We survey lakes for a freshwater research group, and our crews still take oil and chlorophyll readings by hand from rowing boats.
We want an uncrewed catamaran that takes these readings along a programmed route, to be built for our own field experiments.

1. Twenty boats a year, for our field stations. A station must be able to change a thruster or a battery on the shore with hand tools.
2. It follows its route at 1 m/s, or is steered by radio, and turns on the spot in narrow bays.
3. It runs four hours at an average of 100 W. Our chargers suit 14.8 V packs. Charging must not need an opened hull.
4. It carries our two probes, each 22 mm across and 66 mm long, with an M12 plug. Both must read at matched, repeatable depths from 0.1 to 0.4 m, in steps of at most 60 mm, set by one person.
5. It takes a further 3 kg of instruments on deck.
6. It fits a van space of 1.4 x 1.0 x 1.0 m, weighs at most 25 kg and is carried by two people. Each handhold takes 300 N. It stands on the shore without resting on the probes.
7. It survives a 100 N knock on a probe from ahead, and 150 N sideways on its lowest point.
8. It stays afloat with both hulls flooded. Electronics are sealed to IP67.
9. It lives in fresh water and full sun, from 0 to 45 °C.
10. It can be stopped by a hand on the boat and from the shore. Releasing the stop must not restart it.
11. It costs at most €4,500 without the probes. The maker is a small plastics and sheet-metal workshop. We can pay for one large shaping tool, without moving parts, and the workshop's deburring drum takes nothing longer than 250 mm.

# The design

**What the boat has to push**

I start with drag, because the probes decide it. A probe that reads at 0.4 m hangs on something long, and I expect two poles of about 35 mm, each some 0.48 m in the water. At 1 m/s each drags 0.5 x 1,000 x 1² x 0.035 x 0.48 = 8.4 N. With perhaps 5 N for the hulls, the boat needs about 22 N, or 22 W of useful work. At one third efficiency that is 66 W. Computer, radio, probes and relay coils add about 17 W, so the 100 W in the brief is sound.

Two 14.8 V, 20 Ah packs hold 592 Wh. With 80% of that used, they last 4.7 hours. One goes in each hull, which keeps the boat level and lets either pack feed the logic.

A single thruster with a rudder has no steerage at rest, so it cannot turn on the spot. I take two ducted thrusters, 706 mm apart and of opposite hand. Each must give 11 N at survey speed. Its motor is rated at 0.4 N m at 3,500 rpm, which is 147 W at the shaft, and drives the propeller directly on the unit's own bearings. I estimate 45 N ahead, to be tested.

**Two hulls from one plain shell**

I budget 18 kg for the boat. With 3 kg on deck, each hull must displace 10.5 litres. A hull 1,200 long, 130 wide and 270 mm deep does that with the water roughly 170 mm below deck. The stem leans foot forward, which keeps the waterline long within the length.

Laid-up laminate would suit the shape, but forty hulls a year is a lot of hand work against this cost limit. Folded and welded aluminium puts seams under water. I choose rotomoulded HDPE with a 3.2 mm wall. The shell is symmetrical and has no moulded openings, so the one tool serves both hands. Everything handed is routed and drilled afterwards.

HDPE does not glue well, so the parts that carry load are welded to it: the hatch rim, the keel pad, and tubes across the hull for the mounting bolts. There is also a blind socket in each bow. The only opening below water is a plugged drain at the low point of the battery well.

Foam is poured fore and aft of each well, behind soft EVA bulkheads. The resin weighs 2 x (215 + 165) g and rises to 30 g/l, so it fills 25 litres. That lifts 24.6 kg net, against 21 kg laden.

**Joining plastic that grows to metal that grows less**

Two cross beams with a tray and a separate box would meet the need, but they have more joints to align, and the box would need its own lid. I use one folded bridge of 5 mm 5052 aluminium, with a flat roof, two sloped shoulders and four legs. Its roof is the lid of the electronics box.

A hole drilled over that box for an added instrument would let water in. So the roof has six 5.5 mm holes on each side of the box, 60 mm apart and at least 17 mm outside the gasket. They take M5 screws, with nuts reached from below.

The bolts are 490 mm apart along the hull. HDPE grows about 0.157 mm per metre and kelvin more than aluminium, so 25 K moves the hull 1.9 mm against the bridge. The fore bolts clamp. The aft bolts pass through stainless bushes in slots, and the legs slide 3 mm each way between lined thrust washers.

A bolt that squeezes polyethylene goes slack. So each M6 clamps an aluminium tube, and the hull rides on that tube at both skins. At 8 kN the tube's nose, 64 mm², sees 124 MPa.

Sideways load comes from the skegs, 375 mm below deck. 150 N there is 323 mm below the bolts, so 48 N m, or 24 N m a mount if they share it equally. The skeg lies aft of both bolts, so the aft leg also takes some 200 N sideways. Up to deck height, 52 mm above the bolt, that makes about 35 N m. On the leg's plain 354 mm³ it is just under 100 MPa, against a yield of 193. If play leaves it the whole 48 N m, it sees 166 MPa.

Each thruster hangs under a 10 mm aluminium bracket with a welded skeg, whose sole lies 18 mm below the duct. Six M5 hold the bracket to inserts in the welded keel pad, and no screw passes the hull's skin.

**Depth that can be set twice**

A winch for each probe needs a motor, a seal and a position sensor, and the price has no room for that. A pole that kicks up on impact would swing with speed and spoil the depth. I use plain tubes, raised by hand through the roof.

Each is 6061 tube, 35 x 1.5 and 690 mm long. The 32 mm bore holds the 22 mm probe in a printed nylon guard, and above it the coiled lead. The pole slides in an acetal sleeve under the bridge. A sprung 6 mm pin drops into one of nine holes, 50 mm apart. The pin rests out when twisted, which frees both hands. A screw in a slot stops the pole from turning and is its upper stop. The cap's rim on the roof is the lower one.

A 100 N knock on the guard has a lever of 546 mm to the highest index hole outside the sleeve. That is 55 N m on about 1,030 mm³, or 53 MPa. Even tripled at the hole's edge it stays below 240.

**Dry boxes, leads and a stop**

The box is vacuum formed from ASA, which stands the sun, because an injection tool is not worth its price for twenty. Fourteen M4 screws pull it up to the roof by a metal frame. Steel limiters set the sponge from 4 to 2.8 mm. The hatches work the same way, from 3 to 2 mm. Bridge and frame are too large for the drum, so their cut edges are broken 0.3 mm by milling. The 690 mm poles don't fit it either; a break on their slots and holes isn't in the model yet.

Harnesses, antenna leads, probes and stop button unplug outside the box; the camera's and receiver's leads have slack to lower it. Each hull has one M12 harness and a capped charging socket. The thruster's lead runs up the inboard side to a plug above water, and the probe leads enter the poles through a gland in the sleeve and the slot.

A latching stop button sits on a yellow bracket astern. It and a radio command both clear a latch, which opens the relay that feeds the contactors, and only a new arming from shore sets it again. Autopilot, logger, radio, satellite receiver and camera are bought; the power board is our own.

**Assembly and service**

The bridge is built first, with its satellite receiver, sleeves, poles and box. Each hull has its fittings welded in from outside, then bulkheads and foam, then the thruster. The battery cradle is wired on the bench and lowered through the hatch. Then the hulls are bolted on, and the remaining outside plugs and whip antennas follow. A thruster comes off on its bracket with one plug and six screws, and four more free it from the bracket. A pack comes out after twelve hatch screws, a plug and two straps.

**Check against the brief**

1. Shore repair: met, as above. Twenty a year: the tool moulds under one shell a week, met.
2. Survey speed and turning: to be tested.
3. Four hours: met by calculation, 4.7 h. Charging with the hatch shut: met.
4. Depth: met by calculation, about 0.06 to 0.46 m in 50 mm steps; the waterline is to be checked afloat.
5. 3 kg on deck: met. It sinks the boat about 12 mm, and is screwed to the roof on both sides of the box, outside the gasket so that the box stays sealed.
6. Size: met, 1,200 x 842 mm, and 839 mm high with the poles up. Mass: 18 kg budgeted, to be weighed. Handholds: 300 N puts 22 N m on a pair of legs, 37 MPa; the bought handles are to be tested. Ashore the boat stands on skegs and forefeet, with the raised probes more than 50 mm clear: met.
7. Probe knock: the tube holds; the guard, the sleeve and the roof round it are to be tested. Lowered guards are the boat's lowest point: 150 N sideways there puts 80 MPa in the tube, and sleeve and roof are to be worked out for it. Skeg: the leg holds, and the skeg's root sees 37 MPa against about 90 once welded. At the tail of its sole, 150 N makes 150 x 64 / 84 = 114 MPa in the thin arm, against 193. The hull's skin round the keel pad is the weakest place, at an estimated 9 MPa, and is to be tested.
8. Flooded: met by calculation at the budgeted 21 kg laden. IP67: to be tested.
9. Temperature: at 25 K the slots use 1.9 of their 3 mm, and they run out at 39 K. How hot the hull gets in full sun is to be tested; beyond 39 K the slots must be longer. Across the hull the plastic swells 0.157 x 0.117 x 25 = 0.46 mm more than its tube, against 0.4 mm of float, so a light squeeze there is to be tested, and the float must grow to 0.72 mm to match the slots. The covers' creep in the sun is to be tested. So is the heat in the sealed box. The HDPE must be ordered UV-stabilised; fresh water suits the metals.
10. Stop: provided in the circuit, to be tested. With the radio link lost the boat heads home and the shore can't stop it: whether it should stop instead is a question for the buyer.
11. Cost: not costed; parts, hours and the box's forming mould must be priced. One hull tool, hand-set poles and the bridge as lid serve it.

Two weak spots stay open. The poles do not give way, and nobody is aboard to raise them before shallows: they need a release, or the buyer's word that routes keep to deeper water. And a skeg that hits rock squarely above about 0.55 m/s, by estimate, can bend its bracket. Survey speed is higher than that, so the bracket, though made to unscrew, must be stiffened or the skeg made to shear first.

design.py (build123d, millimetres) builds the pieces and their assembly, and ends with product, the parts list, where each made piece names the folder of its shop programs. Its other words: bodies: what moves as one, the first standing still; joins: how the copies of a body hold; joints: a tree, each at 0 in the pose drawn; stops: copies that meet at the end of a range; cables: drawn only; order: each copy with the way it comes from, and how far; show: about six seconds of the product at work; carries: the load of its use; yearly: how many are made in a year; spec: the ratings, loads, sizes and flows of such a product; drives: what moves each axis; tools: tool points with their payload; balances: it walks, flies, swims or balances. Part 1 of 3:

FILE: design.py
"""Autonomous water-survey catamaran. x to port, y aft, z up; copy 1 of a pair is to port."""

import functools
import math

from build123d import *


SIDES = (1, -1)
RUBBER, RUBBER_SET = 2, 1.6  # flat EPDM of 40 Shore A, free and squeezed
CLEAR = {2.5: 2.9, 3: 3.4, 4: 4.5, 5: 5.5, 6: 6.6}  # clearance holes
PITCH = {2.5: 0.45, 3: 0.5, 4: 0.7, 5: 0.8, 6: 1, 8: 1.25, 10: 1.5, 12: 1.5}
SINK = 2.24  # countersink over screw diameter, ISO 10642
CHAMFER, SMALL_CHAMFER = 0.5, 0.3
EDGE_BREAK = 0.3  # milled on the cut edges of bridge and box frame, which are too large to tumble
INSERT_HOLE = {3: 4, 4: 5}  # for the slim heat-set inserts of stock

# Hull: origin on the deck's centreline, over the foot of the stem
HULL_X, HULL_L, HULL_W = 353, 1200, 130
HULL_D, HULL_D_AFT, STEM_D, WALL = 270, 235, 245, 3.2  # depths and wall
EDGE_R, STEM_R, QUARTER_R = 8, 10, 14
STEM_RAKE, TRANSOM_RAKE, ENTRY = 11, 4, 13
SHOULDER_Y = (290, 450)  # the bow's curve runs into the parallel side
KEEL_Y = (300, 620, 940)  # end of the forefoot, start and end of the rise aft
WATERLINES = [(5, 65), (-50, 65), (-105, 65), (-160, 63), (-215, 54), (-275, 28)]  # height, half-breadth
BOLT_Z, BOLT_Y, SOCKET_Y = -52, (455, 945), 315
DRAIN_Y, DRAIN_D, BUNG_TIGHT, BUNG_BEAD = 1140, 20, 0.6, 22
HARNESS_Y, HARNESS_HOLE, BREATHER_Z = 725, 12.2, -26
CHARGE_AT, MOTOR_AT, SADDLE_Z = (755, -40), (1105, -28), -105  # on the inboard side
SPIN_D, SPIN_FLANGE = 28, 5  # the bosses of motor socket and bilge plug
BILGE_Y, BILGE_SPIGOT = 602, 3  # in the keel, at the lowest point of the battery well
FOAM_TOP, BULKHEAD_T, BULKHEAD_TIGHT, POUR_D = -100, 20, 1, 30
FOAM_INSET = WALL + 0.6  # the foam does not bond to polyethylene, and shrinks off it

# Tunnels across the hull, and the tubes that it rides on: origin on the hull's middle plane, z outboard
CUP_D, HEAD_BORE, CUP_WALL, LINER_WALL = 34, 18, 3, 2
SOCKET_D, STAY_D = 44, 12
SOCKET_RIM, STAY_END, TUNNEL_PROUD = 63.5, 62.5, 3  # these ends stand out of the skin for their fillet welds
SOCKET_H, SOCKET_DEPTH, STAY_HOLE = 21, 17, (6, 6)
TUNNEL_D, TUNNEL_HEAD, TUNNEL_END, WELD_PLAY = 24, 38, 18, 0.2
COLLAR_D, COLLAR_T, WELD_BEVEL = 44, 4, 2.2  # the collar lies on the inboard skin; the outboard skin is bevelled 45 degrees to a root face of 1
TUBE_D, TUBE_FOOT, TUBE_NOSE, TUBE_STEP, TUBE_PLAY = 16, 32, 12, 8, 0.2
TUBE_BORE, TUBE_BORE_L = 8, 90
BOLT_SEAT, LEG_GAP, HULL_FLOAT = 55, 5, 0.4  # the gap clears collar and bead; the float lets the hull swell in the sun
TUBE_L = BOLT_SEAT + HULL_W / 2 + LEG_GAP
BOLT_L, BOLT_WASHER, LEG_WASHER = 150, (6.4, 17, 3), (6.4, 18, 1.6)
SLIP_D, SLIP_FLANGE, SLIP_PLAY = 15.5, 4, 0.3  # the bush in the aft leg's slot; the play covers the sheet's tolerance
SLIP_WASHER, SLIP_T = (16, 30), 1.5  # ISO 6525 thrust washers, their lining toward the leg
TUBE_SHIFT = (0, SLIP_T)  # fore and aft: a slip washer lies under the aft tube's foot

# Hatch: origin on the deck
HATCH_Y, HATCH_W, HATCH_L, HATCH_R = 690, 110, 280, 10
OPENING_W, OPENING_L, OPENING_R = 72, 216, 5
RIM_T = 12
RIM_SPIGOT, RIM_PLAY, RIM_DRILL, LEDGE_DEPTH, LEDGE_L = 3, 0.3, 9, 5, 248
DECK_OPENING = (OPENING_W + 2 * RIM_SPIGOT, OPENING_L + 2 * RIM_SPIGOT, OPENING_R + RIM_SPIGOT)
COVER_T, COVER_EDGE, COVER_LIP, COVER_SKIN = 12, 4, 2.5, 3
SEAL_T, SEAL_SET = 3, 2  # closed-cell sponge, free and squeezed
RING_D, RING_TIGHT, RING_HOLE = 6, 0.08, 5.7  # a steel ring round each screw sets the squeeze; the sponge is stretched over it and stays on the cover
COVER_BORE, COVER_BORE_DEPTH, COVER_HOLLOW = 8, 3, 244
COVER_ROW = 43  # a straight key passes the handle
COVER_PITCH = 60  # the rows reach the corners, where the seal would lift the cover as it creeps
CORNERS = [(1, 1), (-1, 1), (-1, -1), (1, -1)]
CRADLE_SCREWS = [(i * 21, j * 117) for i, j in CORNERS]
COVER_SCREWS = [(i * COVER_ROW, k * COVER_PITCH) for i in SIDES for k in range(-2, 3)] + [(0, -131), (0, 131)]

# Battery cradle and what it carries
THIN, THIN_R = 1.5, 1.5
CRADLE_W, CRADLE_L, CRADLE_FLOOR, CRADLE_OVER = 67, 212, -150, 246
CRADLE_TOP = RIM_T - LEDGE_DEPTH + THIN
CRADLE_FACE = CRADLE_L / 2 - THIN
BULKHEAD_Y = [HATCH_Y - j * (CRADLE_L + BULKHEAD_T) / 2 for j in SIDES]  # they brace the cradle fore and aft
PACK_W, PACK_L, PACK_H, PACK_Y = 58, 152, 74, -26
PACK_PLUG_Y, XT90, XT90_TIGHT = 58, (21, 10, 8), 0.04
TAPE = (28, 48, 2)  # foam pads: behind each pack, under autopilot and radio
STRAP_W, STRAP_T, STRAP_SLOT, STRAP_Y = 20, 1.5, (2, 22), (-70, 0)
STRAP_SLOTS = [(i * (PACK_W + STRAP_SLOT[0]) / 2, y) for i in SIDES for y in STRAP_Y]
LIFT_H = 60  # the pack's webbing loop
CLINCH_HOLE = 4.2
STOP_POSTS = [(i * 15, PACK_Y + PACK_L / 2 + TAPE[2] + CLINCH_HOLE / 2) for i in SIDES]
UNIT_Z = {"block": -13, "fuse": -43, "contactor": -73, "controller": -116}
UNIT_EAR, UNIT_EAR_T = 24, 3
CHARGE_TERMINAL = -8  # of the 10 A fuse, under the fuse block's feed
BLOCK, PLUG_IN, PLUG_OUT = (38, 30, 14), 8, 14
BLOCK_PLUGS = {"motor": (13, 13, 6), "loom": (22, 10, -8)}  # width, height, place above the block's middle
LEAK_Y, LEAK_L, LEAK_HOLE = 76, 100, 8.4

# Thruster: origin on the axis at the duct's mouth, z aft, y up
DUCT_Y, DUCT_PAD = 1090, 52
DUCT_D, DUCT_BORE, DUCT_L, DUCT_TAIL_D = 100, 78, 54, 86
PAD_Z, PAD_SQUARE = 31, 19  # four M3 on a 19 mm square
HUB_D, HUB_Z, NOSE_Z, TAIL_Z = 40, (8, 32.5), (-38, -9), (33.5, 72)
STATOR_D, STATOR_END, ARM, VANE_T = 27, 22, (8, 6), 2.5
PROP_D, PROP_PITCH, BLADES, BLADE_Z = 76, 76, 3, 21
BLADE = [(14, 18, 2.8), (26, 29, 2.2), (39, 33, 1.4)]  # radius, chord, thickness
LEAD_D, LEAD_Z = 6, -23

# Keel pad, thruster bracket and skeg: origin over the duct's mouth
SHEET, SHEET_R, PLATE, KEEL_T, SKEG_D = 4, 5, 6, 10, 120
KEEL_W = 60  # the pad is wider than the bracket, and brings the skeg's loads out toward the bilges
KEEL_Z = -HULL_D_AFT - KEEL_T
BRACKET_W, BRACKET_Y, BRACKET_T = 46, (-135, 82), 10  # it carries a strike on past the skeg's heel, where the weld has softened it
KEEL_SCREWS, KEEL_INSERT = [(i * 14, y) for y in (-124, -58, 70) for i in SIDES], 8  # a pair at each end of the skeg's root takes a strike of 950 N on its sole
PAD_SCREWS = [(i * PAD_SQUARE / 2, PAD_Z + j * PAD_SQUARE / 2) for i, j in CORNERS]
SKEG = [(-128, 0), (-46, 0), (-46, -84), (-24, -106), (40, -106), (40, -SKEG_D), (-66, -SKEG_D)]

# Bridge: origin on the centreline at deck height, between the handles
BRIDGE_Y, BRIDGE_ENDS, BRIDGE_TOP, SHOULDER = 690, (425, 940), 60, 36
BRIDGE_T, BRIDGE_R = 5, 6.5
BRIDGE_HALF = HULL_X - HULL_W / 2 - LEG_GAP
UNDERSIDE = BRIDGE_TOP - BRIDGE_T
LEG_W, LEG_END, LEG_R, LEG_BACK, LEG_SLOPE = 85, -71, 12, 985, (12, -10)
LEG_SLOT = 6  # the aft bolts slide, as the hull shrinks and grows more than the bridge
SLIP_L = BRIDGE_T + 2 * SLIP_T + SLIP_PLAY
LEG_GUSSET = (40, 25)  # keeps the aft leg its full width at the root
HANDLE_L, HANDLE_TOP, HANDLE_H, HANDLE_W, HANDLE_HOLES, HANDLE_SEAT = 166, 128, 44, 26, 132, 8
WHIP_X, AERIAL_Y, WHIP_D, WHIP_L, SMA_HOLE = 148, 842, 10, 80, 6.5
JACK_THREAD, SMA_REACH = 15, 6  # a long-reach jack: the whip seats on its end, 2 above the nut
MAST_D, MAST_H, MAST_HEAD, MAST_RIM, MAST_FLARE, MAST_SOCKET_X = 26, 54, 44, 2, 14, -34
MAST_BORE, MAST_EXIT, MAST_EXIT_D, MAST_SCREW_Z, FOOT_SCREW, FOOT_THREAD = 35, 22, 6, 36, 7, 11
MAST_RISE = math.sqrt(MAST_FLARE**2 - (MAST_FLARE - (MAST_HEAD - MAST_D) / 2) ** 2)
GNSS_D, GNSS_H, GNSS_NUB, GNSS_NUB_AT = 72, 10, 5, 35
GNSS_STUD, GNSS_STUD_L, GNSS_FLAT = 12, 22, 5
CAMERA_Y, CAMERA, CAMERA_AXIS, CAMERA_CHEEK = 700, (24, 26, 17), 15, 21
CAMERA_LEAD, M8_HOLE = (-52, 712), 8.2
INSTRUMENT_AT, INSTRUMENT_PITCH = (185, 700), 60  # M5 holes for added instruments, on both sides of the box and outside its gasket

# Stop bracket: origin on its top face, at the corner of its bend, astern of the bridge
PANEL_Y, PANEL_W, PANEL_FOOT, PANEL_L, PANEL_SLOPE = 948, 56, 46, 64, 45
PANEL_SCREWS = [(i * 18, -20) for i in SIDES]
BUTTON_AT, BUTTON_HOLE = 38, 22.3  # IEC 60947-5-1 panel hole

# Probe poles: origins on their axes. They are drawn let right down, level with the roof, and are raised through it
POLE_X, POLE_Y, OUTER_D, SLIP = 150, 552, 35, 0.2
OUTER_L, POLE_WALL, POLE_PLAY = 690, 1.5, 0.3  # cold drawn
DEPTH_STEP, DEPTH_STEPS, OVERRUN = 50, 8, 1  # the stops lie just beyond the first and the last step
POLE_TRAVEL = DEPTH_STEP * DEPTH_STEPS
SLEEVE_D, SLEEVE_L, SLEEVE_TURN = 55, 109, 55
FLANGE_W, FLANGE_PCD, POLE_HOLE = 80, 90, 36  # spreads a knock of 100 N on the pole into the bridge
SLEEVE_PCD, SLEEVE_FLAT, SLEEVE_SPOT = 46, 26, 20
SLEEVE_SCREWS, FLANGE_SCREWS, SLEEVE_THREAD = range(0, 360, 60), range(0, 360, 90), 16
SLEEVE_PORTS = {"gland": (90, -11, 12, 1.5), "guide": (90, -35, 8, 1.25), "plunger": (180, -92, 10, 1)}  # angle, height, thread, pitch
PORT_THREAD, DOG_D, DOG_L, GUIDE_L, SLOT_W = 7, 5.5, 4.25, 12, 6  # the guide screw's point and the probe's lead pass through the pole's slot
INDEX_PIN, INDEX_HOLE, INDEX_STROKE, PLUNGER_H = 6, 6.6, 6, 9
CAP_D, CAP_T, CAP_SPIGOT, CAP_BORE = 44, 2, 12, 24
CROSS_SCREW, PRINT_PLAY = 8, 0.4
PROBE_D, PROBE_L, PROBE_FACE = 22, 66, -6  # its windows lie so far under the tube's end
GUARD_D, GUARD_L, GUARD_SPIGOT, GUARD_LEDGE, GUARD_WALL = 36, 20, 16, (20, 2), 3
GUARD_SLOTS, GUARD_SLOT = 6, (16, 6)  # upright, to 4 above the probe's face
POLE_BORE, SLEEVE_TOP = OUTER_D - 2 * POLE_WALL, UNDERSIDE - PLATE
GUARD_SEAT = POLE_BORE / 2 - CHAMFER
OUTER_END = BRIDGE_TOP + OVERRUN - OUTER_L
ON_POLE = {name: SLEEVE_TOP + z - OUTER_END for name, (_, z, *_) in SLEEVE_PORTS.items()}
SLOT_ENDS = (ON_POLE["guide"] - POLE_TRAVEL - OVERRUN + (SLOT_W - DOG_D) / 2, ON_POLE["gland"] + SLOT_W / 2)
DECK = GUARD_L - OUTER_END  # above the guards' tips; raised, these lie above the keels

# Electronics box: origin on its sealing face; inside sizes
BOX_Y, BOX_W, BOX_L, BOX_H, BOX_DRAFT = 745, 230, 264, 72, 3
BOX_T, BOX_FLANGE_T, WASHER_T, WASHER_SET = 2.3, 2.2, 1.5, 1.3  # wall, flange; sealing washers free and squeezed
BOX_CORNER, BOX_EDGE, BOX_THROAT, BOX_FLANGE, FRAME_W = 16, 8, 3, 20, 14.5
BOX_SEAL_T, LIMITER_L = 4, 5  # closed-cell sponge; a steel limiter round each screw squeezes it by 30%
BOX_SEAL_SET = LIMITER_L - BOX_FLANGE_T
BOX_TOP = UNDERSIDE - BOX_SEAL_SET
BOX_SCREW_EDGE = 7
BOX_SCREWS = [(i * (BOX_W / 2 + BOX_FLANGE - BOX_SCREW_EDGE), y) for i in SIDES for y in (-110, -37, 37, 110)] + [(x, j * (BOX_L / 2 + BOX_FLANGE - BOX_SCREW_EDGE)) for j in SIDES for x in (-80, 0, 80)]
FORE, AFT, PORT, STARBOARD, UP, DOWN = (0, -1, 0), (0, 1, 0), (1, 0, 0), (-1, 0, 0), (0, 0, 1), (0, 0, -1)
GLAND_HOLE = 12.2
BOX_PORTS = {  # wall, place along it, height, hole
    "starboard harness": (FORE, 62, -44, GLAND_HOLE),
    "port harness": (PORT, -44, -44, GLAND_HOLE),
    "port coax": (PORT, 50, -44, GLAND_HOLE),
    "starboard coax": (STARBOARD, 50, -44, GLAND_HOLE),
    "port probe": (FORE, -78, -42, GLAND_HOLE),
    "starboard probe": (FORE, -48, -29, GLAND_HOLE),
    "stop": (AFT, 60, -38, GLAND_HOLE),
    "vent": (FORE, -18, -33, GLAND_HOLE),
    "switch": (AFT, -55, -38, 16.2),
}
GLANDS, SOCKETS = list(BOX_PORTS)[:4], list(BOX_PORTS)[4:7]
PLUG_SEAT, PLUG_L = 5, 35  # an M12 plug on its socket

# Board plate and boards: origin on the plate's underside, under the box's middle
BOSS_H, STANDOFF_L = 7, 8
SHELF_Z = BOX_TOP - BOX_H + BOSS_H
SHELF_W, SHELF_Y = 200, (-100, 92)
BOSSES = [(i * 92, y) for y in (-92, 84) for i in SIDES]
SHELF_WINDOW = (120, 50)  # lets air up to the power board
BOARD_W, BOARD_L, BOARD_T, BOARD_Y, BOARD_HOLE = 150, 76, 1.6, -46, 3.2
BOARD_SCREWS = [(x, j * 33) for j in SIDES for x in (-70, 0, 70)]
LOGGER_AT, AUTOPILOT_AT, RADIO_AT = (-54, 50), (38, 50), (82, 50)  # 40 are free for the plugs between logger and autopilot
AUTOPILOT, RADIO, RADIO_SOCKET = (39, 54, 17), (30, 54, 13), 8
LOGGER_SCREWS = [(LOGGER_AT[0] + i * 29, LOGGER_AT[1] + j * 24.5) for i, j in CORNERS]  # Raspberry Pi pattern, 58 x 49
XH_PITCH, XH_REACH, XH_H = 2.5, 12, 6  # JST XH, side entry
HEADER_TURN = {FORE: 0, PORT: 90, AFT: 180}
HEADERS = {  # ways, middle of the pin row, the way its mouth faces
    "J1": (8, (65, 2), PORT),
    "J2": (8, (50, -28), FORE),
    "J3": (4, (-56, -28), FORE),
    "J4": (4, (-38, -28), FORE),
    "J5": (12, (26, 28), AFT),
    "J6": (6, (-48, 28), AFT),
    "J7": (3, (59, 28), AFT),
    "J8": (2, (-12, 28), AFT),
    "J9": (2, (48, 28), AFT),
}

LOW = (Align.CENTER, Align.CENTER, Align.MIN)
HIGH = (Align.CENTER, Align.CENTER, Align.MAX)


def tan(degrees):
    return math.tan(math.radians(degrees))


def facing(point, way, across=None):
    """A place whose z axis points the given way."""
    return (Plane(point, across, way) if across else Plane(point, z_dir=way)).location


def radial(angle, radius, z):
    """A place on a round piece, its z axis pointing outward."""
    return Rot(0, 0, angle) * facing((radius, 0, z), PORT, UP)


# ---------------------------------------------------------------- hulls


def waterline(z, half, inset, lean):
    """The hull's plan at height z: round stem, fine entry, parallel side, transom with round quarters."""
    stem, transom = STEM_R + (z + STEM_D) * tan(STEM_RAKE), HULL_L + z * tan(TRANSOM_RAKE) - inset
    side, nose, quarter, entry = half - inset * lean, STEM_R - inset, QUARTER_R - inset, ENTRY * half / (HULL_W / 2)
    cheek = Vector(nose, 0).rotate(Axis.Z, -entry) + (0, stem)
    flare = 0.7 * (side - cheek.X)
    with BuildSketch(Plane.XY.offset(z)) as plan:
        with BuildLine():
            Bezier(cheek, cheek + (flare, flare / tan(entry)), *[(side, y) for y in SHOULDER_Y])
            Line((side, SHOULDER_Y[1]), (side, transom - quarter))
            RadiusArc((side, transom - quarter), (side - quarter, transom), -quarter)
            mirror(about=Plane.YZ)
            Line((side - quarter, transom), (quarter - side, transom))
            ThreePointArc(cheek, (0, stem - nose), (-cheek.X, cheek.Y))
        make_face()
    return plan.sketch


@functools.cache
def hull_form(inset=0):
    """The faired body, or with an inset the room inside it."""
    plans = []
    for k, (z, half) in enumerate(WATERLINES):
        above, below = WATERLINES[max(k - 1, 0)], WATERLINES[min(k + 1, len(WATERLINES) - 1)]
        plans.append(waterline(z, half, inset, math.hypot(1, (above[1] - below[1]) / (above[0] - below[0]))))
    foot, keel, run = inset - STEM_D, inset - HULL_D, inset - HULL_D_AFT
    fore, mid, aft = KEEL_Y
    with BuildPart() as form:
        loft(plans)
        with BuildSketch(Plane.YZ):
            with BuildLine():
                Bezier((-STEM_R, foot), (fore / 5, keel), (fore / 2, keel), (fore, keel))
                Line((fore, keel), (mid, keel))
                Bezier((mid, keel), ((mid + aft) / 2, keel), ((mid + aft) / 2, run), (aft, run))
                Polyline((aft, run), (HULL_L + STEM_R, run), (HULL_L + STEM_R, -inset), (-STEM_R, -inset), (-STEM_R, foot))
            make_face()
        extrude(amount=HULL_W, both=True, mode=Mode.INTERSECT)
        edges = [e for f in form.faces() if abs(f.normal_at().Z) > 0.9 for e in f.edges()]
        fillet([e for e in edges if sum(e.is_same(other) for other in edges) == 1], EDGE_R - inset)
    return form.part


INBOARD, OUTBOARD = -HULL_W / 2, HULL_W / 2
BEVELLED_HOLES = [((OUTBOARD, y, BOLT_Z), d) for y, d in zip(BOLT_Y, (CUP_D, TUNNEL_D))]
HULL_HOLES = [  # mouth in the port hull's side, diameter; none of these is near the water
    ((-SOCKET_RIM, SOCKET_Y, BOLT_Z), SOCKET_D),
    ((STAY_END, SOCKET_Y, BOLT_Z), STAY_D),
    *[((INBOARD, y, BOLT_Z), TUNNEL_HEAD) for y in BOLT_Y],
    *[((INBOARD, *place), HARNESS_HOLE) for place in ((HARNESS_Y, BOLT_Z), (HARNESS_Y, BREATHER_Z), CHARGE_AT)],
    ((INBOARD, *MOTOR_AT), SPIN_D),
    ((INBOARD, DRAIN_Y, BOLT_Z), DRAIN_D),
]


@functools.cache
def make_port_hull():
    """Rotomoulded as a plain shell, the same for both sides, then routed and drilled. Material and process"""
    with BuildPart() as hull:
        add(hull_form())
        add(hull_form(WALL), mode=Mode.SUBTRACT)
        with BuildSketch():
            with Locations((0, HATCH_Y)):
                RectangleRounded(*DECK_OPENING)
        extrude(amount=2 * WALL, both=True, mode=Mode.SUBTRACT)
        for mouth, d in HULL_HOLES:
            with Locations(facing(mouth, PORT)):
                Cylinder(d / 2, 6 * WALL, mode=Mode.SUBTRACT)
        for mouth, d in BEVELLED_HOLES:
            with Locations(facing(mouth, PORT)):
                CounterSinkHole(d / 2, d / 2 + WELD_BEVEL, 3 * WALL, 90)
        with Locations((0, BILGE_Y, -HULL_D)):
            Cylinder(SPIN_D / 2, 4 * WALL, mode=Mode.SUBTRACT)
    return hull.part


def make_starboard_hull():
    with BuildPart() as hull:
        add(mirror(make_port_hull(), Plane.YZ, mode=Mode.PRIVATE))
    return hull.part


def spool(start, end, waist, head, head_l, tail=None):
    """The outside of a tunnel: a waist with a head inboard, and maybe another outboard."""
    with BuildPart() as body:
        with Locations((0, 0, start)):
            Cylinder((waist - WELD_PLAY) / 2, end - start, align=LOW)
            Cylinder((head - WELD_PLAY) / 2, head_l, align=LOW)
        if tail:
            with Locations((0, 0, end)):
                Cylinder((tail - WELD_PLAY) / 2, TUNNEL_END, align=HIGH)
    return body.part


def make_socket_liner():
    """The inboard socket, stayed to the outboard side."""
    with BuildPart() as liner:
        add(spool(-SOCKET_RIM, STAY_END, STAY_D, SOCKET_D, SOCKET_H))
        with Locations(facing((0, 0, -SOCKET_RIM), DOWN)):
            Hole(SOCKET_D / 2 - LINER_WALL, SOCKET_DEPTH)
        with Locations((0, 0, STAY_END)):
            Hole(STAY_HOLE[0] / 2, STAY_HOLE[1])
    return liner.part


def tunnel_stations(shift):
    """Along a tunnel: its collar's face, its outboard end, and the foot of its bolt tube."""
    return INBOARD - COLLAR_T, OUTBOARD + TUNNEL_PROUD, INBOARD - LEG_GAP + shift


def tunnel(mouth, shift, tail=None):
    """The bolt tube's bearing, so that no bridge bolt opens a leak. It is pushed in to its collar and hot-gas welded with 3 mm rod:
    a fillet round the collar, and outboard a run in the skin's bevel with a fillet over it, which takes up the moulding's width."""
    face, end, foot = tunnel_stations(shift)
    with BuildPart() as piece:
        add(spool(INBOARD, end, TUNNEL_D, TUNNEL_HEAD, TUNNEL_END, tail))
        with Locations((0, 0, face)):
            Cylinder(COLLAR_D / 2, COLLAR_T, align=LOW)
        with Locations(facing((0, 0, face), DOWN)):
            CounterBoreHole(TUBE_D / 2, TUBE_FOOT / 2 + TUBE_PLAY, foot + TUBE_STEP - face, foot + TUBE_L - TUBE_STEP + HULL_FLOAT - face)
        with Locations((0, 0, end)):
            CounterBoreHole(TUBE_NOSE / 2, mouth / 2, end - foot - TUBE_L + HULL_FLOAT)
        rims = piece.edges().filter_by(GeomType.CIRCLE).group_by(Axis.Z)
        chamfer([rims[2].sort_by(SortBy.RADIUS)[0], rims[-1].sort_by(SortBy.RADIUS)[-1]], CHAMFER)
    return piece.part


FORE_TUNNEL, AFT_TUNNEL = (CUP_D - 2 * CUP_WALL, TUBE_SHIFT[0], CUP_D), (HEAD_BORE, TUBE_SHIFT[1])


def make_fore_tunnel():
    return tunnel(*FORE_TUNNEL)


def make_aft_tunnel():
    return tunnel(*AFT_TUNNEL)


def make_bolt_tube():
    """The bolt draws its foot with 8 kN against the fore leg or the aft slip bush; it stands out as a pin that takes the hull's roll at both its sides."""
    with BuildPart() as piece:
        Cylinder((TUBE_NOSE - TUBE_PLAY) / 2, TUBE_L, align=LOW)
        Cylinder((TUBE_D - TUBE_PLAY) / 2, TUBE_L - TUBE_STEP, align=LOW)
        Cylinder(TUBE_FOOT / 2, TUBE_STEP, align=LOW)
        rims = piece.edges().filter_by(GeomType.CIRCLE).group_by(Axis.Z)
        chamfer([rims[k].sort_by(SortBy.RADIUS)[-1] for k in (0, -2, -1)], SMALL_CHAMFER)
        with Locations(facing((0, 0, 0), DOWN)):
            CounterBoreHole(CLEAR[6] / 2, TUBE_BORE / 2, TUBE_BORE_L)
    return piece.part


def make_slip_bush():
    """Carries the aft bolt's preload through the leg's slot. The leg slides unclamped between its flange and the tube's foot, which hold the hull's roll."""
    with BuildPart() as bush:
        Cylinder(SLIP_D / 2, SLIP_L, align=HIGH)
        Cylinder(TUBE_FOOT / 2, SLIP_FLANGE, align=LOW)
        chamfer([bush.edges().sort_by(Axis.Z)[k] for k in (0, -1)], SMALL_CHAMFER)
        Hole(CLEAR[6] / 2)
    return bush.part


def make_bilge_boss():
    """Spun into the keel from without; its spigot ends just under the well's floor, so that the well runs dry."""
    return bulkhead_fitting(40, SPIN_FLANGE, SPIN_D, BILGE_SPIGOT, 20)


def make_bilge_plug():
    with BuildPart() as plug:
        add(bulkhead_fitting(27, 4, 20, SPIN_FLANGE + BILGE_SPIGOT))
        with BuildSketch(Plane.XY.offset(4)):
            RegularPolygon(8 / 2, 6, major_radius=False)
        extrude(amount=-6, mode=Mode.SUBTRACT)
    return plug.part


def make_drain_bung():
    """Shuts the hole through which the stern is foamed and aired. Its bead springs out behind the wall."""
    shank, neck = (DRAIN_D + BUNG_TIGHT) / 2, -WALL - 0.3
    with BuildPart() as bung:
        with BuildSketch(Plane.XZ):
            Polygon((0, 6), (0, -12), (shank - 1.5, -12), (BUNG_BEAD / 2, neck - 2), (BUNG_BEAD / 2, neck), (shank, neck), (shank, 0), (13.5, 0), (13.5, 5), (12.5, 6), align=None)
        revolve(axis=Axis.Z)
    return bung.part


def bulkhead(top, depth, sole, pour_z=None):
    """Soft closed-cell EVA, cut oversize and wedged in; it dams the poured foam, which then backs it."""
    inset = WALL - BULKHEAD_TIGHT
    bilge = [(half - inset, z) for z, half in WATERLINES[2:5]]
    with BuildPart() as board:
        with BuildSketch() as outline:
            with BuildLine():
                Polyline((0, top), (HULL_W / 2 - inset, top), bilge[0])
                upper = ThreePointArc(*bilge)
                TangentArc(bilge[-1], (sole, inset - depth), tangent=upper % 1)
                Line((sole, inset - depth), (0, inset - depth))
                mirror(about=Plane.YZ)
            make_face()
            if pour_z:  # it reaches the deck
                fillet(outline.vertices().group_by(Axis.Y)[-1].filter_by(lambda v: abs(v.X) > 1), EDGE_R - inset)
                with Locations((0, pour_z)):
                    Circle(POUR_D / 2, mode=Mode.SUBTRACT)
        extrude(amount=BULKHEAD_T)
    return board.part


def make_fore_bulkhead():
    return bulkhead(BULKHEAD_TIGHT - WALL, HULL_D, 30, BOLT_Z)


def make_aft_bulkhead():
    return bulkhead(FOAM_TOP, HULL_D_AFT + 11, 41)


def foam(y0, y1):
    """Poured with the hull level; the leads lie free above it. A flooded boat hangs on it by the tunnels, and stays up."""
    with BuildPart() as block:
        with Locations((0, (y0 + y1) / 2, FOAM_TOP)):
            Box(HULL_W, y1 - y0, HULL_D, align=HIGH)
        add(hull_form(FOAM_INSET), mode=Mode.INTERSECT)
    return block.part


def make_bow_foam():
    return foam(0, BULKHEAD_Y[0] - BULKHEAD_T / 2)


def make_stern_foam():
    return foam(BULKHEAD_Y[1] + BULKHEAD_T / 2, HULL_L)


def make_motor_boss():
    """Spun into the hull's side from without."""
    return bulkhead_fitting(40, SPIN_FLANGE, SPIN_D, 7, 20)


def make_motor_socket():
    with BuildPart() as socket:
        add(bulkhead_fitting(26, 4, 20, 12))
        Cylinder(18 / 2, 14, align=LOW)
    return socket.part


def make_lead_saddle():
    with BuildPart() as saddle:
        with BuildSketch(Plane.XZ):
            Rectangle(28, 1.5, align=(Align.CENTER, Align.MIN))
            Rectangle(LEAD_D + 5, LEAD_D + 4.5, align=(Align.CENTER, Align.MIN))
            with Locations((0, LEAD_D / 2 + 2)):
                Circle(LEAD_D / 2 + SMALL_CHAMFER, mode=Mode.SUBTRACT)
                Rectangle(LEAD_D - 1, LEAD_D, align=(Align.CENTER, Align.MIN), mode=Mode.SUBTRACT)
        extrude(amount=6, both=True)
    return saddle.part


# ---------------------------------------------------------------- hatches and cradles


def make_hatch_rim():
    """Its spigot finds the deck's opening, and it is welded to the deck all round."""
    with BuildPart() as rim:
        with BuildSketch():
            RectangleRounded(HATCH_W, HATCH_L, HATCH_R)
        extrude(amount=RIM_T)
        with BuildSketch():
            RectangleRounded(*DECK_OPENING)
            offset(amount=-RIM_PLAY)
        extrude(amount=-RIM_SPIGOT)
        with BuildSketch(Plane.XY.offset(RIM_T)):
            RectangleRounded(OPENING_W, OPENING_L, OPENING_R)
        extrude(amount=-RIM_T - RIM_SPIGOT, mode=Mode.SUBTRACT)
        with BuildSketch(Plane.XY.offset(RIM_T)):
            RectangleRounded(OPENING_W, LEDGE_L, OPENING_R)
        extrude(amount=-LEDGE_DEPTH, mode=Mode.SUBTRACT)
        with Locations(CRADLE_SCREWS):
            Hole(INSERT_HOLE[4] / 2)
        with Locations([(x, y, RIM_T) for x, y in COVER_SCREWS]):
            Hole(INSERT_HOLE[4] / 2, RIM_DRILL)
    return rim.part


def make_hatch_seal():
    with BuildPart() as seal:
        with BuildSketch():
            RectangleRounded(HATCH_W - 2 * COVER_LIP - 1, HATCH_L - 2 * COVER_LIP - 1, HATCH_R - COVER_LIP)
            RectangleRounded(OPENING_W + 1, LEDGE_L + 1, OPENING_R, mode=Mode.SUBTRACT)
            with Locations(COVER_SCREWS):
                Circle(RING_HOLE / 2, mode=Mode.SUBTRACT)
        extrude(amount=SEAL_T)
    return seal.part


def make_hatch_cover():
    """Its lip keeps sun and spray off the seal."""
    with BuildPart() as cover:
        with BuildSketch():
            RectangleRounded(HATCH_W, HATCH_L, HATCH_R)
        extrude(amount=COVER_T)
        fillet(cover.edges().group_by(Axis.Z)[-1], COVER_EDGE)
        with BuildSketch():
            RectangleRounded(HATCH_W - 2 * COVER_LIP, HATCH_L - 2 * COVER_LIP, HATCH_R - COVER_LIP)
        extrude(amount=SEAL_SET, mode=Mode.SUBTRACT)
        with BuildSketch():
            RectangleRounded(OPENING_W, COVER_HOLLOW, HATCH_R)
        extrude(amount=COVER_T - COVER_SKIN, mode=Mode.SUBTRACT)
        with Locations([(x, y, COVER_T) for x, y in COVER_SCREWS]):
            CounterBoreHole(RING_D / 2, COVER_BORE / 2, COVER_BORE_DEPTH)
    return cover.part


def folded(points, thickness, radius):
    """The section of a bent sheet, from the corners of its middle line."""
    with BuildSketch() as section:
        with BuildLine():
            FilletPolyline(*points, radius=radius + thickness / 2)
        trace(line_width=thickness)
    return section.sketch


def make_cradle():
    """Hangs from the rim's ledges, between the bulkheads: the pack on its floor, the switchgear on its aft wall."""
    wall, top, floor = (CRADLE_L - THIN) / 2, CRADLE_TOP - THIN / 2, CRADLE_FLOOR + THIN / 2
    section = folded([(-CRADLE_OVER / 2, top), (-wall, top), (-wall, floor), (wall, floor), (wall, top), (CRADLE_OVER / 2, top)], THIN, THIN_R)
    with BuildPart() as cradle:
        extrude(Plane.YZ * section, CRADLE_W / 2, both=True)
        with BuildSketch(Plane.XY.offset(CRADLE_FLOOR)):
            with Locations(STRAP_SLOTS):
                Rectangle(*STRAP_SLOT)
            with Locations(STOP_POSTS):
                Circle(CLINCH_HOLE / 2)
            with Locations((0, LEAK_Y)):
                Circle(LEAK_HOLE / 2)
        extrude(amount=THIN, mode=Mode.SUBTRACT)
        with Locations([(x, y, CRADLE_TOP) for x, y in CRADLE_SCREWS]):
            Hole(CLEAR[4] / 2, THIN)
        with Locations([facing((i * UNIT_EAR, CRADLE_FACE, z), FORE) for z in UNIT_Z.values() for i in SIDES]):
            Hole(CLINCH_HOLE / 2, THIN)
    return cradle.part


def make_battery():
    with BuildPart() as pack:
        Box(PACK_W, PACK_L, PACK_H, align=LOW)
        fillet(pack.edges().filter_by(Axis.Z), 6)
        with Locations((0, PACK_PLUG_Y, PACK_H)):
            Box(26, 15, 8, align=LOW)
            Box(*XT90, align=LOW, mode=Mode.SUBTRACT)
        with BuildSketch(Plane.XZ.offset(PACK_Y - sum(STRAP_Y) / 2)):
            with Locations((0, PACK_H)):
                RectangleRounded(PACK_W - 10, 2 * LIFT_H, 20)
                RectangleRounded(PACK_W - 10 - 2 * STRAP_T, 2 * (LIFT_H - STRAP_T), 20 - STRAP_T, mode=Mode.SUBTRACT)
        extrude(amount=STRAP_W / 2, both=True)
    return pack.part


def make_battery_plug():
    with BuildPart() as plug:
        Box(XT90[0] + XT90_TIGHT, XT90[1] + XT90_TIGHT, XT90[2], align=LOW)
        with Locations((0, 0, XT90[2])):
            Box(23, 11, 12, align=LOW)
    return plug.part


def make_strap():
    with BuildPart() as strap:
        with BuildSketch(Plane.XZ):
            RectangleRounded(PACK_W + 2 * STRAP_T, PACK_H + THIN + 2 * STRAP_T, STRAP_T)
            Rectangle(PACK_W, PACK_H + THIN, mode=Mode.SUBTRACT)
        extrude(amount=STRAP_W / 2, both=True)
    return strap.part


def wall_unit(width, height, depth, terminals=()):
    """A bought unit with two screw ears and terminals on its face."""
    with BuildPart() as unit:
        with BuildSketch():
            SlotCenterToCenter(2 * UNIT_EAR, 10)
            with GridLocations(2 * UNIT_EAR, 0, 2, 1):
                Circle(CLEAR[3] / 2, mode=Mode.SUBTRACT)
        extrude(amount=UNIT_EAR_T)
        with BuildSketch():
            RectangleRounded(width, height, 3)
        extrude(amount=depth - 3 * bool(terminals))
        for x, y in terminals:
            with Locations((x, y, depth)):
                Cylinder(3, 3, align=HIGH)
    return unit.part


def make_socket_block():
    """Everything that is fast to the hull plugs in here, a finger's length under the hatch."""
    width, height, depth = BLOCK
    with BuildPart() as block:
        add(wall_unit(width, height, depth))
        for w, h, y in BLOCK_PLUGS.values():
            with Locations((0, y, depth)):
                Box(w, h, PLUG_IN, align=HIGH, mode=Mode.SUBTRACT)
    return block.part


def block_plug(name):
    width, height, _ = BLOCK_PLUGS[name]
    with BuildPart() as plug:
        Box(width + XT90_TIGHT, height + XT90_TIGHT, PLUG_IN, align=HIGH)
        Box(width + 1, height + 1, PLUG_OUT, align=LOW)
        chamfer(plug.edges().group_by(Axis.Z)[0], CHAMFER)
    return plug.part


def make_fuse_block():
    """The pack feeds the middle terminal; each fuse has an outlet of its own: drive and logic beside it, charging below."""
    return wall_unit(38, 24, 20, [(-10, 0), (0, 0), (10, 0), (0, CHARGE_TERMINAL)])


def make_contactor():
    return wall_unit(30, 32, 28, [(x, y) for x in (-10, 10) for y in (-9, 9)])


def make_speed_controller():
    return wall_unit(36, 50, 14, [(x, y) for x in (-10, 10) for y in (0, 14)])


def make_leak_sensor():
    return bulkhead_fitting(14, 8, 8, 12, tail=(6, LEAK_L))


# ---------------------------------------------------------------- thrusters


def keel_outline(width, holes):
    with BuildSketch() as outline:
        with Locations((0, sum(BRACKET_Y) / 2)):
            Rectangle(width, BRACKET_Y[1] - BRACKET_Y[0])
        fillet(outline.vertices(), EDGE_R)
        with Locations(KEEL_SCREWS):
            Circle(holes / 2, mode=Mode.SUBTRACT)
    return outline.sketch


def make_keel_pad():
    """Welded all round to the hull's moulded bottom, which stays unbroken. Tapped M8 for the inserts."""
    with BuildPart() as pad:
        extrude(keel_outline(KEEL_W, KEEL_INSERT), KEEL_T)
    return pad.part


def make_thruster_bracket():
    with BuildPart() as bracket:
        extrude(keel_outline(BRACKET_W, CLEAR[5]), -BRACKET_T)
        with Locations(PAD_SCREWS):
            CounterSinkHole(CLEAR[3] / 2, SINK * 3 / 2, counter_sink_angle=90)
    return bracket.part


def make_skeg():
    """TIG welded all round under the bracket; leads weed and the lake bed under the duct."""
    with BuildPart() as skeg:
        with BuildSketch() as outline:
            Polygon(*SKEG[::-1], align=None)
            fillet(outline.vertices().filter_by(lambda v: v.Y < 0 and v.X < 0), 16)
            fillet(outline.vertices().group_by(Axis.X)[-1], 4)
        extrude(amount=PLATE)
    return skeg.part


def make_thruster():
    """The bought unit's fixed part: nozzle and pad, nose and stator on four arms, tail cone on four vanes."""
    bore, outer, tail, hub, stator = DUCT_BORE / 2, DUCT_D / 2, DUCT_TAIL_D / 2, HUB_D / 2, STATOR_D / 2
    lip, (start, tip), (nose, cheek), back = 8, TAIL_Z, NOSE_Z, HUB_Z[0] - 1
    with BuildPart() as unit:
        with BuildSketch(Plane.XZ):
            with BuildLine():
                Bezier((bore, 2 * lip), (bore, lip / 2), (bore + 3, 0), (outer - 4, 0))
                RadiusArc((outer - 4, 0), (outer, 4), -4)
                Line((outer, 4), (outer, 1.5 * lip))
                Bezier((outer, 1.5 * lip), (outer, DUCT_L / 2), (tail, DUCT_L - 1.5))
                ThreePointArc((tail, DUCT_L - 1.5), (tail - 1.5, DUCT_L), (tail - 3, DUCT_L - 1.5))
                Bezier((tail - 3, DUCT_L - 1.5), (bore, DUCT_L - lip), (bore, start))
                Line((bore, start), (bore, 2 * lip))
            make_face()
            with BuildLine():
                Polyline((hub, start + 6), (hub, start), (0, start), (0, tip))
                Bezier((0, tip), (hub / 4, tip), (hub, start + 22), (hub, start + 6))
            make_face()
            with BuildLine():
                Polyline((0, nose), (0, STATOR_END), (stator, STATOR_END), (stator, back), (hub, back), (hub, cheek))
                Bezier((hub, cheek), (hub, nose + 14), (hub / 3, nose), (0, nose))
            make_face()
        revolve(axis=Axis.Z)
        for angle in range(0, 360, 90):
            with BuildSketch(radial(angle, hub - 1, back - ARM[0] / 2 - 1), radial(angle, outer - 5, back)):
                SlotOverall(*ARM)
            loft()
        with BuildSketch(Plane.XY.offset(start + 3)):
            with PolarLocations((hub + bore) / 2 - 0.5, 4, 45):
                SlotOverall(bore - hub + 4, VANE_T)
        extrude(amount=10)
        with BuildSketch(Plane.XZ.offset(-DUCT_PAD)):
            with Locations((0, PAD_Z)):
                RectangleRounded(PAD_SQUARE + 10, PAD_SQUARE + 10, 5)
        extrude(amount=DUCT_PAD - bore - 2)
        with Locations([facing((x, DUCT_PAD, z), AFT) for x, z in PAD_SCREWS]):
            Hole(3 / 2, 8)
        with Locations(facing((0, 0, LEAD_Z), AFT)):
            Cylinder(LEAD_D / 2 + 1.5, hub, align=LOW)  # the potted lead leaves here
    return unit.part


def propeller(hand):
    """The unit's moving part, rotor and three blades; hand 1 is right-handed."""
    with BuildPart() as blade:
        for radius, chord, thickness in BLADE:
            with BuildSketch(Plane.YZ.offset(radius)):
                with Locations((0, BLADE_Z)):
                    SlotOverall(chord, thickness, rotation=hand * math.degrees(math.atan2(PROP_PITCH, 2 * math.pi * radius)))
        loft()
        Cylinder(PROP_D / 2, DUCT_L, align=LOW, mode=Mode.INTERSECT)
    with BuildPart() as piece:
        with PolarLocations(0, BLADES, 30):
            add(blade.part)
        with Locations((0, 0, HUB_Z[0])):
            Cylinder(HUB_D / 2, HUB_Z[1] - HUB_Z[0], align=LOW)
        Cylinder((STATOR_D + SLIP) / 2, STATOR_END + SLIP / 2, align=LOW, mode=Mode.SUBTRACT)
    return piece.part


def make_port_propeller():
    return propeller(1)


def make_starboard_propeller():
    return propeller(-1)


# ---------------------------------------------------------------- bridge and what stands on it

BRIDGE_HOLES = [  # x, y in the boat, diameter
    *[(x, BOX_Y + y, CLEAR[4]) for x, y in BOX_SCREWS],
    *[(*tuple((Pos(s * POLE_X, POLE_Y) * Rot(0, 0, s * SLEEVE_TURN + a) * Pos(FLANGE_PCD / 2, 0)).position)[:2], CLEAR[5]) for s in SIDES for a in FLANGE_SCREWS],
    *[(s * POLE_X, POLE_Y, POLE_HOLE) for s in SIDES],
    *[(s * WHIP_X, AERIAL_Y, SMA_HOLE) for s in SIDES],
    *[(0, y + j * FOOT_SCREW, CLEAR[4]) for y in (AERIAL_Y, CAMERA_Y) for j in SIDES],
    *[(x, PANEL_Y + y, CLEAR[5]) for x, y in PANEL_SCREWS],
    (MAST_SOCKET_X, AERIAL_Y, M8_HOLE),
    *[(s * (INSTRUMENT_AT[0] + i * INSTRUMENT_PITCH / 2), INSTRUMENT_AT[1] + k * INSTRUMENT_PITCH, CLEAR[5]) for s in SIDES for i in SIDES for k in (-1, 0, 1)],
    (*CAMERA_LEAD, M8_HOLE),
]


def shoulder(side):
    """The middle of a shoulder's outer face; x along the boat."""
    return facing((side * (BRIDGE_HALF - SHOULDER / 2), 0, BRIDGE_TOP - SHOULDER / 2), (side, 0, 1), AFT)


def bridge_side(top):
    """The bridge seen from the side, up to that height: a skirt with a leg at each end."""
    front, back, last = (y - BRIDGE_Y for y in (*BRIDGE_ENDS, LEG_BACK))
    with BuildSketch() as profile:
        Polygon((front, LEG_END), (front + LEG_W, LEG_END), (front + LEG_W, 0), (last - LEG_W - LEG_GUSSET[0], 0), (last - LEG_W, -LEG_GUSSET[1]),
                (last - LEG_W, LEG_END), (last, LEG_END), (last, LEG_SLOPE[1]), (back, LEG_SLOPE[0]), (back, top), (front, top), align=None)
        fillet(profile.vertices().filter_by(lambda v: v.Y < 1), LEG_R)
        fillet(profile.vertices().filter_by(lambda v: 1 < v.Y < top - 1), BRIDGE_T)
        with Locations((BOLT_Y[0] - BRIDGE_Y, BOLT_Z)):
            Circle(CLEAR[6] / 2, mode=Mode.SUBTRACT)
        with Locations((BOLT_Y[1] - BRIDGE_Y, BOLT_Z)):
            SlotCenterToCenter(LEG_SLOT, SLIP_D + SLIP_PLAY, mode=Mode.SUBTRACT)
    return profile.sketch


def make_bridge():
    """One folded sheet: flat top, two shoulders, two skirts. Its edges are broken on both faces after folding."""
    side, top, slant = BRIDGE_HALF - BRIDGE_T / 2, BRIDGE_TOP - BRIDGE_T / 2, SHOULDER - BRIDGE_T / 2 * (1 - tan(22.5))
    half = [(side, LEG_END), (side, top - slant), (side - slant, top)]
    section = folded(half + [(-x, z) for x, z in half[::-1]], BRIDGE_T, BRIDGE_R)
    with BuildPart() as bridge:
        extrude(Plane.XZ * section, HULL_L / 2, both=True)
        extrude(Plane.YZ * bridge_side(2 * BRIDGE_TOP), HULL_X, both=True, mode=Mode.INTERSECT)
        with Locations([shoulder(s) * Pos(j * HANDLE_HOLES / 2, 0) for s in SIDES for j in SIDES]):
            Hole(CLEAR[6] / 2, BRIDGE_T + 1)
        with BuildSketch(Plane.XY.offset(BRIDGE_TOP)):
            for x, y, d in BRIDGE_HOLES:
                with Locations((x, y - BRIDGE_Y)):
                    Circle(d / 2)
        extrude(amount=-BRIDGE_T, mode=Mode.SUBTRACT)
    return bridge.part


BUTTON_SEAT = Rot(-PANEL_SLOPE, 0, 0) * Pos(0, BUTTON_AT)


def make_stop_bracket():
    """Holds the stop button out in the open astern of the bridge, facing up and aft."""
    end = (Rot(-PANEL_SLOPE, 0, 0) * Pos(0, PANEL_L, -SHEET / 2)).position
    section = folded([(-PANEL_FOOT, -SHEET / 2), (-SHEET / 2 * tan(PANEL_SLOPE / 2), -SHEET / 2), (end.Y, end.Z)], SHEET, SHEET_R)
    with BuildPart() as bracket:
        extrude(Plane.YZ * section, PANEL_W / 2, both=True)
        fillet(bracket.edges().filter_by(GeomType.LINE).filter_by(lambda e: abs(e.length - SHEET) < 0.01), EDGE_R)
        with Locations(PANEL_SCREWS):
            Hole(CLEAR[5] / 2, SHEET)
        with Locations(BUTTON_SEAT):
            Hole(BUTTON_HOLE / 2, SHEET)
    return bracket.part


def make_handle():
    foot, top, inner, grip = HANDLE_L / 2, HANDLE_TOP / 2, HANDLE_HOLES / 2 - 12, HANDLE_H - 15
    with BuildPart() as handle:
        with BuildSketch(Plane.XZ) as profile:
            Polygon((-foot, 0), (-inner, 0), (10 - inner, grip), (inner - 10, grip), (inner, 0), (foot, 0), (top, HANDLE_H), (-top, HANDLE_H), align=None)
            fillet(profile.vertices().filter_by(lambda v: v.Y > 1), 9)
        extrude(amount=HANDLE_W / 2, both=True)
        fillet([e for e in handle.edges() if abs(e.center().Y) > 1 and e.center().Z > 1], 3)
        with Locations([(j * HANDLE_HOLES / 2, 0, HANDLE_H) for j in SIDES]):
            CounterBoreHole(CLEAR[6] / 2, 13 / 2, HANDLE_H - HANDLE_SEAT)
    return handle.part


def make_whip():
    with BuildPart() as whip:
        Cone(WHIP_D / 2 + 0.5, WHIP_D / 2 - 0.5, WHIP_L, align=LOW)
        fillet(whip.edges().sort_by(Axis.Z)[-1], 3)
        with Locations(facing((0, 0, 0), DOWN)):
            Hole(6.35 / 2, SMA_REACH)  # SMA, 1/4-36
    return whip.part


def make_antenna_jack():
    return bulkhead_fitting(9, 10, 6.35, JACK_THREAD)


def make_mast():
    """Flared stalk. A set screw on the flat of the receiver's stud holds it and aligns its compass; its lead leaves to starboard."""
    stalk, head, neck = MAST_D / 2, MAST_HEAD / 2, MAST_H - MAST_RIM
    with BuildPart() as mast:
        with BuildSketch(Plane.XZ):
            with BuildLine():
                Polyline((head, neck), (head, MAST_H), (0, MAST_H), (0, 0), (stalk, 0), (stalk, neck - MAST_RISE))
                RadiusArc((stalk, neck - MAST_RISE), (head, neck), MAST_FLARE)
            make_face()
        revolve(axis=Axis.Z)
        with Locations((0, 0, MAST_H)):
            CounterSinkHole(GNSS_STUD / 2, GNSS_STUD / 2 + CHAMFER, MAST_BORE, 90)
        with Locations(radial(90, head, MAST_SCREW_Z)):
            Hole(4 / 2, head)
        with Locations(radial(180, head, MAST_EXIT)):
            Hole(MAST_EXIT_D / 2, head)
        with Locations([facing((0, j * FOOT_SCREW, 0), DOWN) for j in SIDES]):
            Hole(4 / 2, FOOT_THREAD)
    return mast.part


def make_satellite_antenna():
    with BuildPart() as puck:
        Cylinder(GNSS_D / 2, GNSS_H, align=LOW)
        fillet(puck.edges().sort_by(Axis.Z)[-1], 6)
        chamfer(puck.edges().sort_by(Axis.Z)[0], 2)
        with Locations(radial(GNSS_NUB_AT, GNSS_D / 2, GNSS_H / 2 - 0.2)):
            Cylinder(GNSS_NUB / 2, GNSS_NUB + 1)
        with BuildSketch():
            Circle((GNSS_STUD - SLIP / 2) / 2)
            with Locations((0, GNSS_FLAT)):
                Rectangle(GNSS_STUD, GNSS_STUD, align=(Align.CENTER, Align.MIN), mode=Mode.SUBTRACT)
        extrude(amount=-GNSS_STUD_L)
    return puck.part

def make_mast_socket():
    with BuildPart() as socket:
        add(bulkhead_fitting(13, 3, 8, 11))
        Cylinder(8 / 2, 11, align=LOW)  # M8 x 1
    return socket.part


def make_foot_gasket():
    with BuildPart() as gasket:
        with BuildSketch():
            Circle(MAST_D / 2)
            with GridLocations(0, 2 * FOOT_SCREW, 1, 2):
                Circle(CLEAR[4] / 2, mode=Mode.SUBTRACT)
        extrude(amount=RUBBER)
    return gasket.part


def make_camera_bracket():
    side, top = (CAMERA[0] + THIN) / 2, CAMERA_CHEEK
    section = folded([(-side, top), (-side, THIN / 2), (side, THIN / 2), (side, top)], THIN, THIN_R)
    with BuildPart() as bracket:
        extrude(Plane.XZ * section, MAST_D / 2, both=True)
        with GridLocations(0, 2 * FOOT_SCREW, 1, 2):
            Hole(CLEAR[4] / 2)
        with Locations(facing((0, 0, CAMERA_AXIS), PORT)):
            Hole(CLEAR[3] / 2)
    return bracket.part


def make_camera():
    width, length, height = CAMERA
    with BuildPart() as camera:
        Box(width, length, height)
        fillet(camera.edges().filter_by(Axis.Y), 3)
        with Locations(facing((0, -length / 2, 0), FORE)):
            Cylinder(7, 9, align=LOW)
        with Locations(facing((0, -length / 2 - 9, 0), FORE)):
            Hole(5, 1)
        with Locations([facing((i * width / 2, 0, 0), (i, 0, 0)) for i in SIDES]):
            Hole(3 / 2, 6)
    return camera.part


# ---------------------------------------------------------------- probe poles


def sleeve_port(name):
    """The middle of a spot face on the sleeve."""
    angle, z, *_ = SLEEVE_PORTS[name]
    return radial(angle, SLEEVE_FLAT, z)


def make_sleeve_flange():
    """Carries the sleeve on sunk screws, and is tapped M5 for the screws through the bridge."""
    with BuildPart() as flange:
        with BuildSketch():
            RectangleRounded(FLANGE_W, FLANGE_W, EDGE_R, rotation=45)
            Circle(POLE_HOLE / 2, mode=Mode.SUBTRACT)
            with PolarLocations(FLANGE_PCD / 2, len(FLANGE_SCREWS), FLANGE_SCREWS[0]):
                Circle(5 / 2, mode=Mode.SUBTRACT)
        extrude(amount=-PLATE)
        with PolarLocations(SLEEVE_PCD / 2, len(SLEEVE_SCREWS), SLEEVE_SCREWS[0]):
            CounterSinkHole(CLEAR[4] / 2, SINK * 4 / 2, counter_sink_angle=90)
    return flange.part


def make_sleeve():
    """Screwed under its flange; the pole's plain bearing. It carries the lead's gland, the guide screw and the plunger, all above water."""
    with BuildPart() as sleeve:
        Cylinder(SLEEVE_D / 2, SLEEVE_L, align=HIGH)
        Hole((OUTER_D + POLE_PLAY) / 2)
        rims = sleeve.edges().filter_by(GeomType.CIRCLE).group_by(Axis.Z)
        chamfer(rims[0], 1)
        chamfer(rims[-1].sort_by(SortBy.RADIUS)[0], CHAMFER)
        with PolarLocations(SLEEVE_PCD / 2, len(SLEEVE_SCREWS), SLEEVE_SCREWS[0]):
            Hole(4 / 2, SLEEVE_THREAD)
        for angle, z, size, _ in SLEEVE_PORTS.values():
            with Locations(radial(angle, SLEEVE_D / 2, z)):
                CounterBoreHole(size / 2, SLEEVE_SPOT / 2, SLEEVE_D / 2 - SLEEVE_FLAT, SLEEVE_D / 2)
    return sleeve.part


POLE_HOLES = [  # place, diameter: the plunger's row, and the guard's screws
    *[(radial(SLEEVE_PORTS["plunger"][0], OUTER_D / 2, ON_POLE["plunger"] - k * DEPTH_STEP), INDEX_HOLE) for k in range(DEPTH_STEPS + 1)],
    *[(radial(a, OUTER_D / 2, CROSS_SCREW), CLEAR[3]) for a in (0, 180)],
]


def make_outer_tube():
    """The pole, round the probe and its lead. Each hole of the row is one depth; the slot keeps the row under the plunger, and its lower end is the upper stop."""
    low, high = SLOT_ENDS
    with BuildPart() as pole:
        add(ring(POLE_BORE, OUTER_D, OUTER_L))
        with BuildSketch(radial(SLEEVE_PORTS["guide"][0], 0, (low + high) / 2)):
            SlotCenterToCenter(high - low, SLOT_W)
        extrude(amount=OUTER_D, mode=Mode.SUBTRACT)
        for place, size in POLE_HOLES:
            with Locations(place):
                Hole(size / 2, 2 * POLE_WALL)
    return pole.part


def make_pole_cap():
    """Bonded in the tube's top. A finger hooks through it to lift the pole; its rim lands on the roof, so that the pole cannot drop out."""
    with BuildPart() as cap:
        Cylinder(CAP_D / 2, CAP_T, align=LOW)
        Cylinder((POLE_BORE - SLIP) / 2, CAP_SPIGOT, align=HIGH)
        Hole(CAP_BORE / 2)
        rims = cap.edges().filter_by(GeomType.CIRCLE).group_by(Axis.Z)
        chamfer(rims[0] + rims[-1], CHAMFER)
    return cap.part


def make_guide_screw():
    with BuildPart() as screw:
        with BuildSketch():
            RegularPolygon(10 / 2, 6, major_radius=False)
        extrude(amount=6)
        Cylinder(8 / 2, GUIDE_L - DOG_L, align=HIGH)
        Cylinder(DOG_D / 2, GUIDE_L, align=HIGH)
    return screw.part


def make_plunger():
    """The bought unit's fixed part; its spring lies inside."""
    with BuildPart() as body:
        with BuildSketch():
            RegularPolygon(14 / 2, 6, major_radius=False)
        extrude(amount=PLUNGER_H)
        Cylinder(10 / 2, PORT_THREAD, align=HIGH)
        Hole((INDEX_PIN + SLIP / 2) / 2)
    return body.part


def make_plunger_pin():
    """Pin and knob; pulled and twisted, it rests out, so that both hands are free."""
    with BuildPart() as piece:
        with Locations((0, 0, PLUNGER_H)):
            Cylinder(INDEX_PIN / 2, PLUNGER_H + PORT_THREAD + INDEX_STROKE, align=HIGH)
            Cylinder(15 / 2, 8, align=LOW)
        with Locations((0, 0, PLUNGER_H + 8)):
            Cylinder(25 / 2, 6, align=LOW)
        fillet(piece.edges().sort_by(Axis.Z)[-1], 3)
        chamfer(piece.edges().sort_by(Axis.Z)[0], CHAMFER)
    return piece.part


def make_probe_guard():
    """A dark skirt that shades the probe's windows. Its slots cut the probe's ledge into lugs and rise past its face, so that no air stays there.
    Two set screws pass through the tube's wall and hold the probe."""
    (ledge_d, ledge_t), bore = GUARD_LEDGE, (PROBE_D + PRINT_PLAY) / 2
    with BuildPart() as guard:
        Cylinder(GUARD_D / 2, GUARD_L, align=HIGH)
        Cylinder((POLE_BORE - PRINT_PLAY) / 2, GUARD_SPIGOT, align=LOW)
        chamfer([guard.edges().sort_by(Axis.Z)[k] for k in (0, -1)], CHAMFER)
        with Locations((0, 0, GUARD_SPIGOT)):
            CounterSinkHole(bore, bore + CHAMFER, GUARD_SPIGOT - PROBE_FACE, 90)
        with Locations(facing((0, 0, -GUARD_L), DOWN)):
            CounterBoreHole(ledge_d / 2, GUARD_D / 2 - GUARD_WALL, GUARD_L + PROBE_FACE - ledge_t)
        with BuildSketch([radial(360 * k / GUARD_SLOTS + 30, ledge_d / 2 - 1, -GUARD_L / 2) for k in range(GUARD_SLOTS)]):
            SlotOverall(*GUARD_SLOT)
        extrude(amount=GUARD_D / 2, mode=Mode.SUBTRACT)
        with Locations(radial(0, 0, CROSS_SCREW)):
            Hole(INSERT_HOLE[3] / 2)
    return guard.part


def make_probe():
    with BuildPart() as probe:
        Cylinder(PROBE_D / 2, PROBE_L, align=LOW)
        chamfer(probe.edges().sort_by(Axis.Z)[-1], 1)
        Cylinder(12 / 2, PROBE_L + 13, align=LOW)  # M12 x 1, A-coded
        with GridLocations(9, 0, 2, 1):
            Cylinder(3, 0.3, align=HIGH)  # lamp and detector windows
    return probe.part


# ---------------------------------------------------------------- electronics box


def box_body(grow=0):
    """The box's room, or grown by its wall the outside."""
    spread = grow / math.cos(math.radians(BOX_DRAFT))
    with BuildPart() as body:
        with BuildSketch():
            RectangleRounded(BOX_W + 2 * spread, BOX_L + 2 * spread, BOX_CORNER + spread)
        extrude(amount=-BOX_H - grow, taper=BOX_DRAFT)
        fillet(body.edges().group_by(Axis.Z)[0], BOX_EDGE + grow)
    return body.part


def box_flange(width, holes):
    """A band of that width inside the flange's edge, with the screws' holes."""
    w, l, r = BOX_W + 2 * BOX_FLANGE, BOX_L + 2 * BOX_FLANGE, BOX_CORNER + BOX_FLANGE
    with BuildSketch() as band:
        RectangleRounded(w, l, r)
        if width:
            RectangleRounded(w - 2 * width, l - 2 * width, r - width, mode=Mode.SUBTRACT)
        with Locations(BOX_SCREWS):
            Circle(holes / 2, mode=Mode.SUBTRACT)
    return band.sketch


def box_port(name):
    """A place on the box's drafted outside, its z axis pointing out."""
    way, along, z, _ = BOX_PORTS[name]
    out = (BOX_W if way[0] else BOX_L) / 2 + BOX_T / math.cos(math.radians(BOX_DRAFT)) + z * tan(BOX_DRAFT)
    point = (way[0] * out, along, z) if way[0] else (along, way[1] * out, z)
    return facing(point, (way[0], way[1], -tan(BOX_DRAFT)), (way[1], -way[0], 0))


def at_box_wall(edge):
    return abs(edge.center().X) < BOX_W / 2 + 2 * BOX_T and abs(edge.center().Y) < BOX_L / 2 + 2 * BOX_T


def make_box():
    """Vacuum formed; the bridge is its lid, and it comes down with all the boards in it."""
    with BuildPart() as box:
        extrude(box_flange(0, CLEAR[RING_D]), -BOX_FLANGE_T)
        add(box_body(BOX_T))
        fillet(box.edges().filter_by_position(Axis.Z, -BOX_FLANGE_T - 0.01, -BOX_FLANGE_T + 0.01).filter_by(at_box_wall), BOX_THROAT)
        add(box_body(), mode=Mode.SUBTRACT)
        fillet(box.edges().group_by(Axis.Z)[-1].filter_by(at_box_wall), BOX_THROAT + BOX_T)
        for name, (*_, d) in BOX_PORTS.items():
            with Locations(box_port(name)):
                Cylinder(d / 2, 4 * BOX_T, mode=Mode.SUBTRACT)
    return box.part


def make_box_gasket():
    with BuildPart() as gasket:
        extrude(box_flange(FRAME_W, RING_HOLE), BOX_SEAL_T)
    return gasket.part
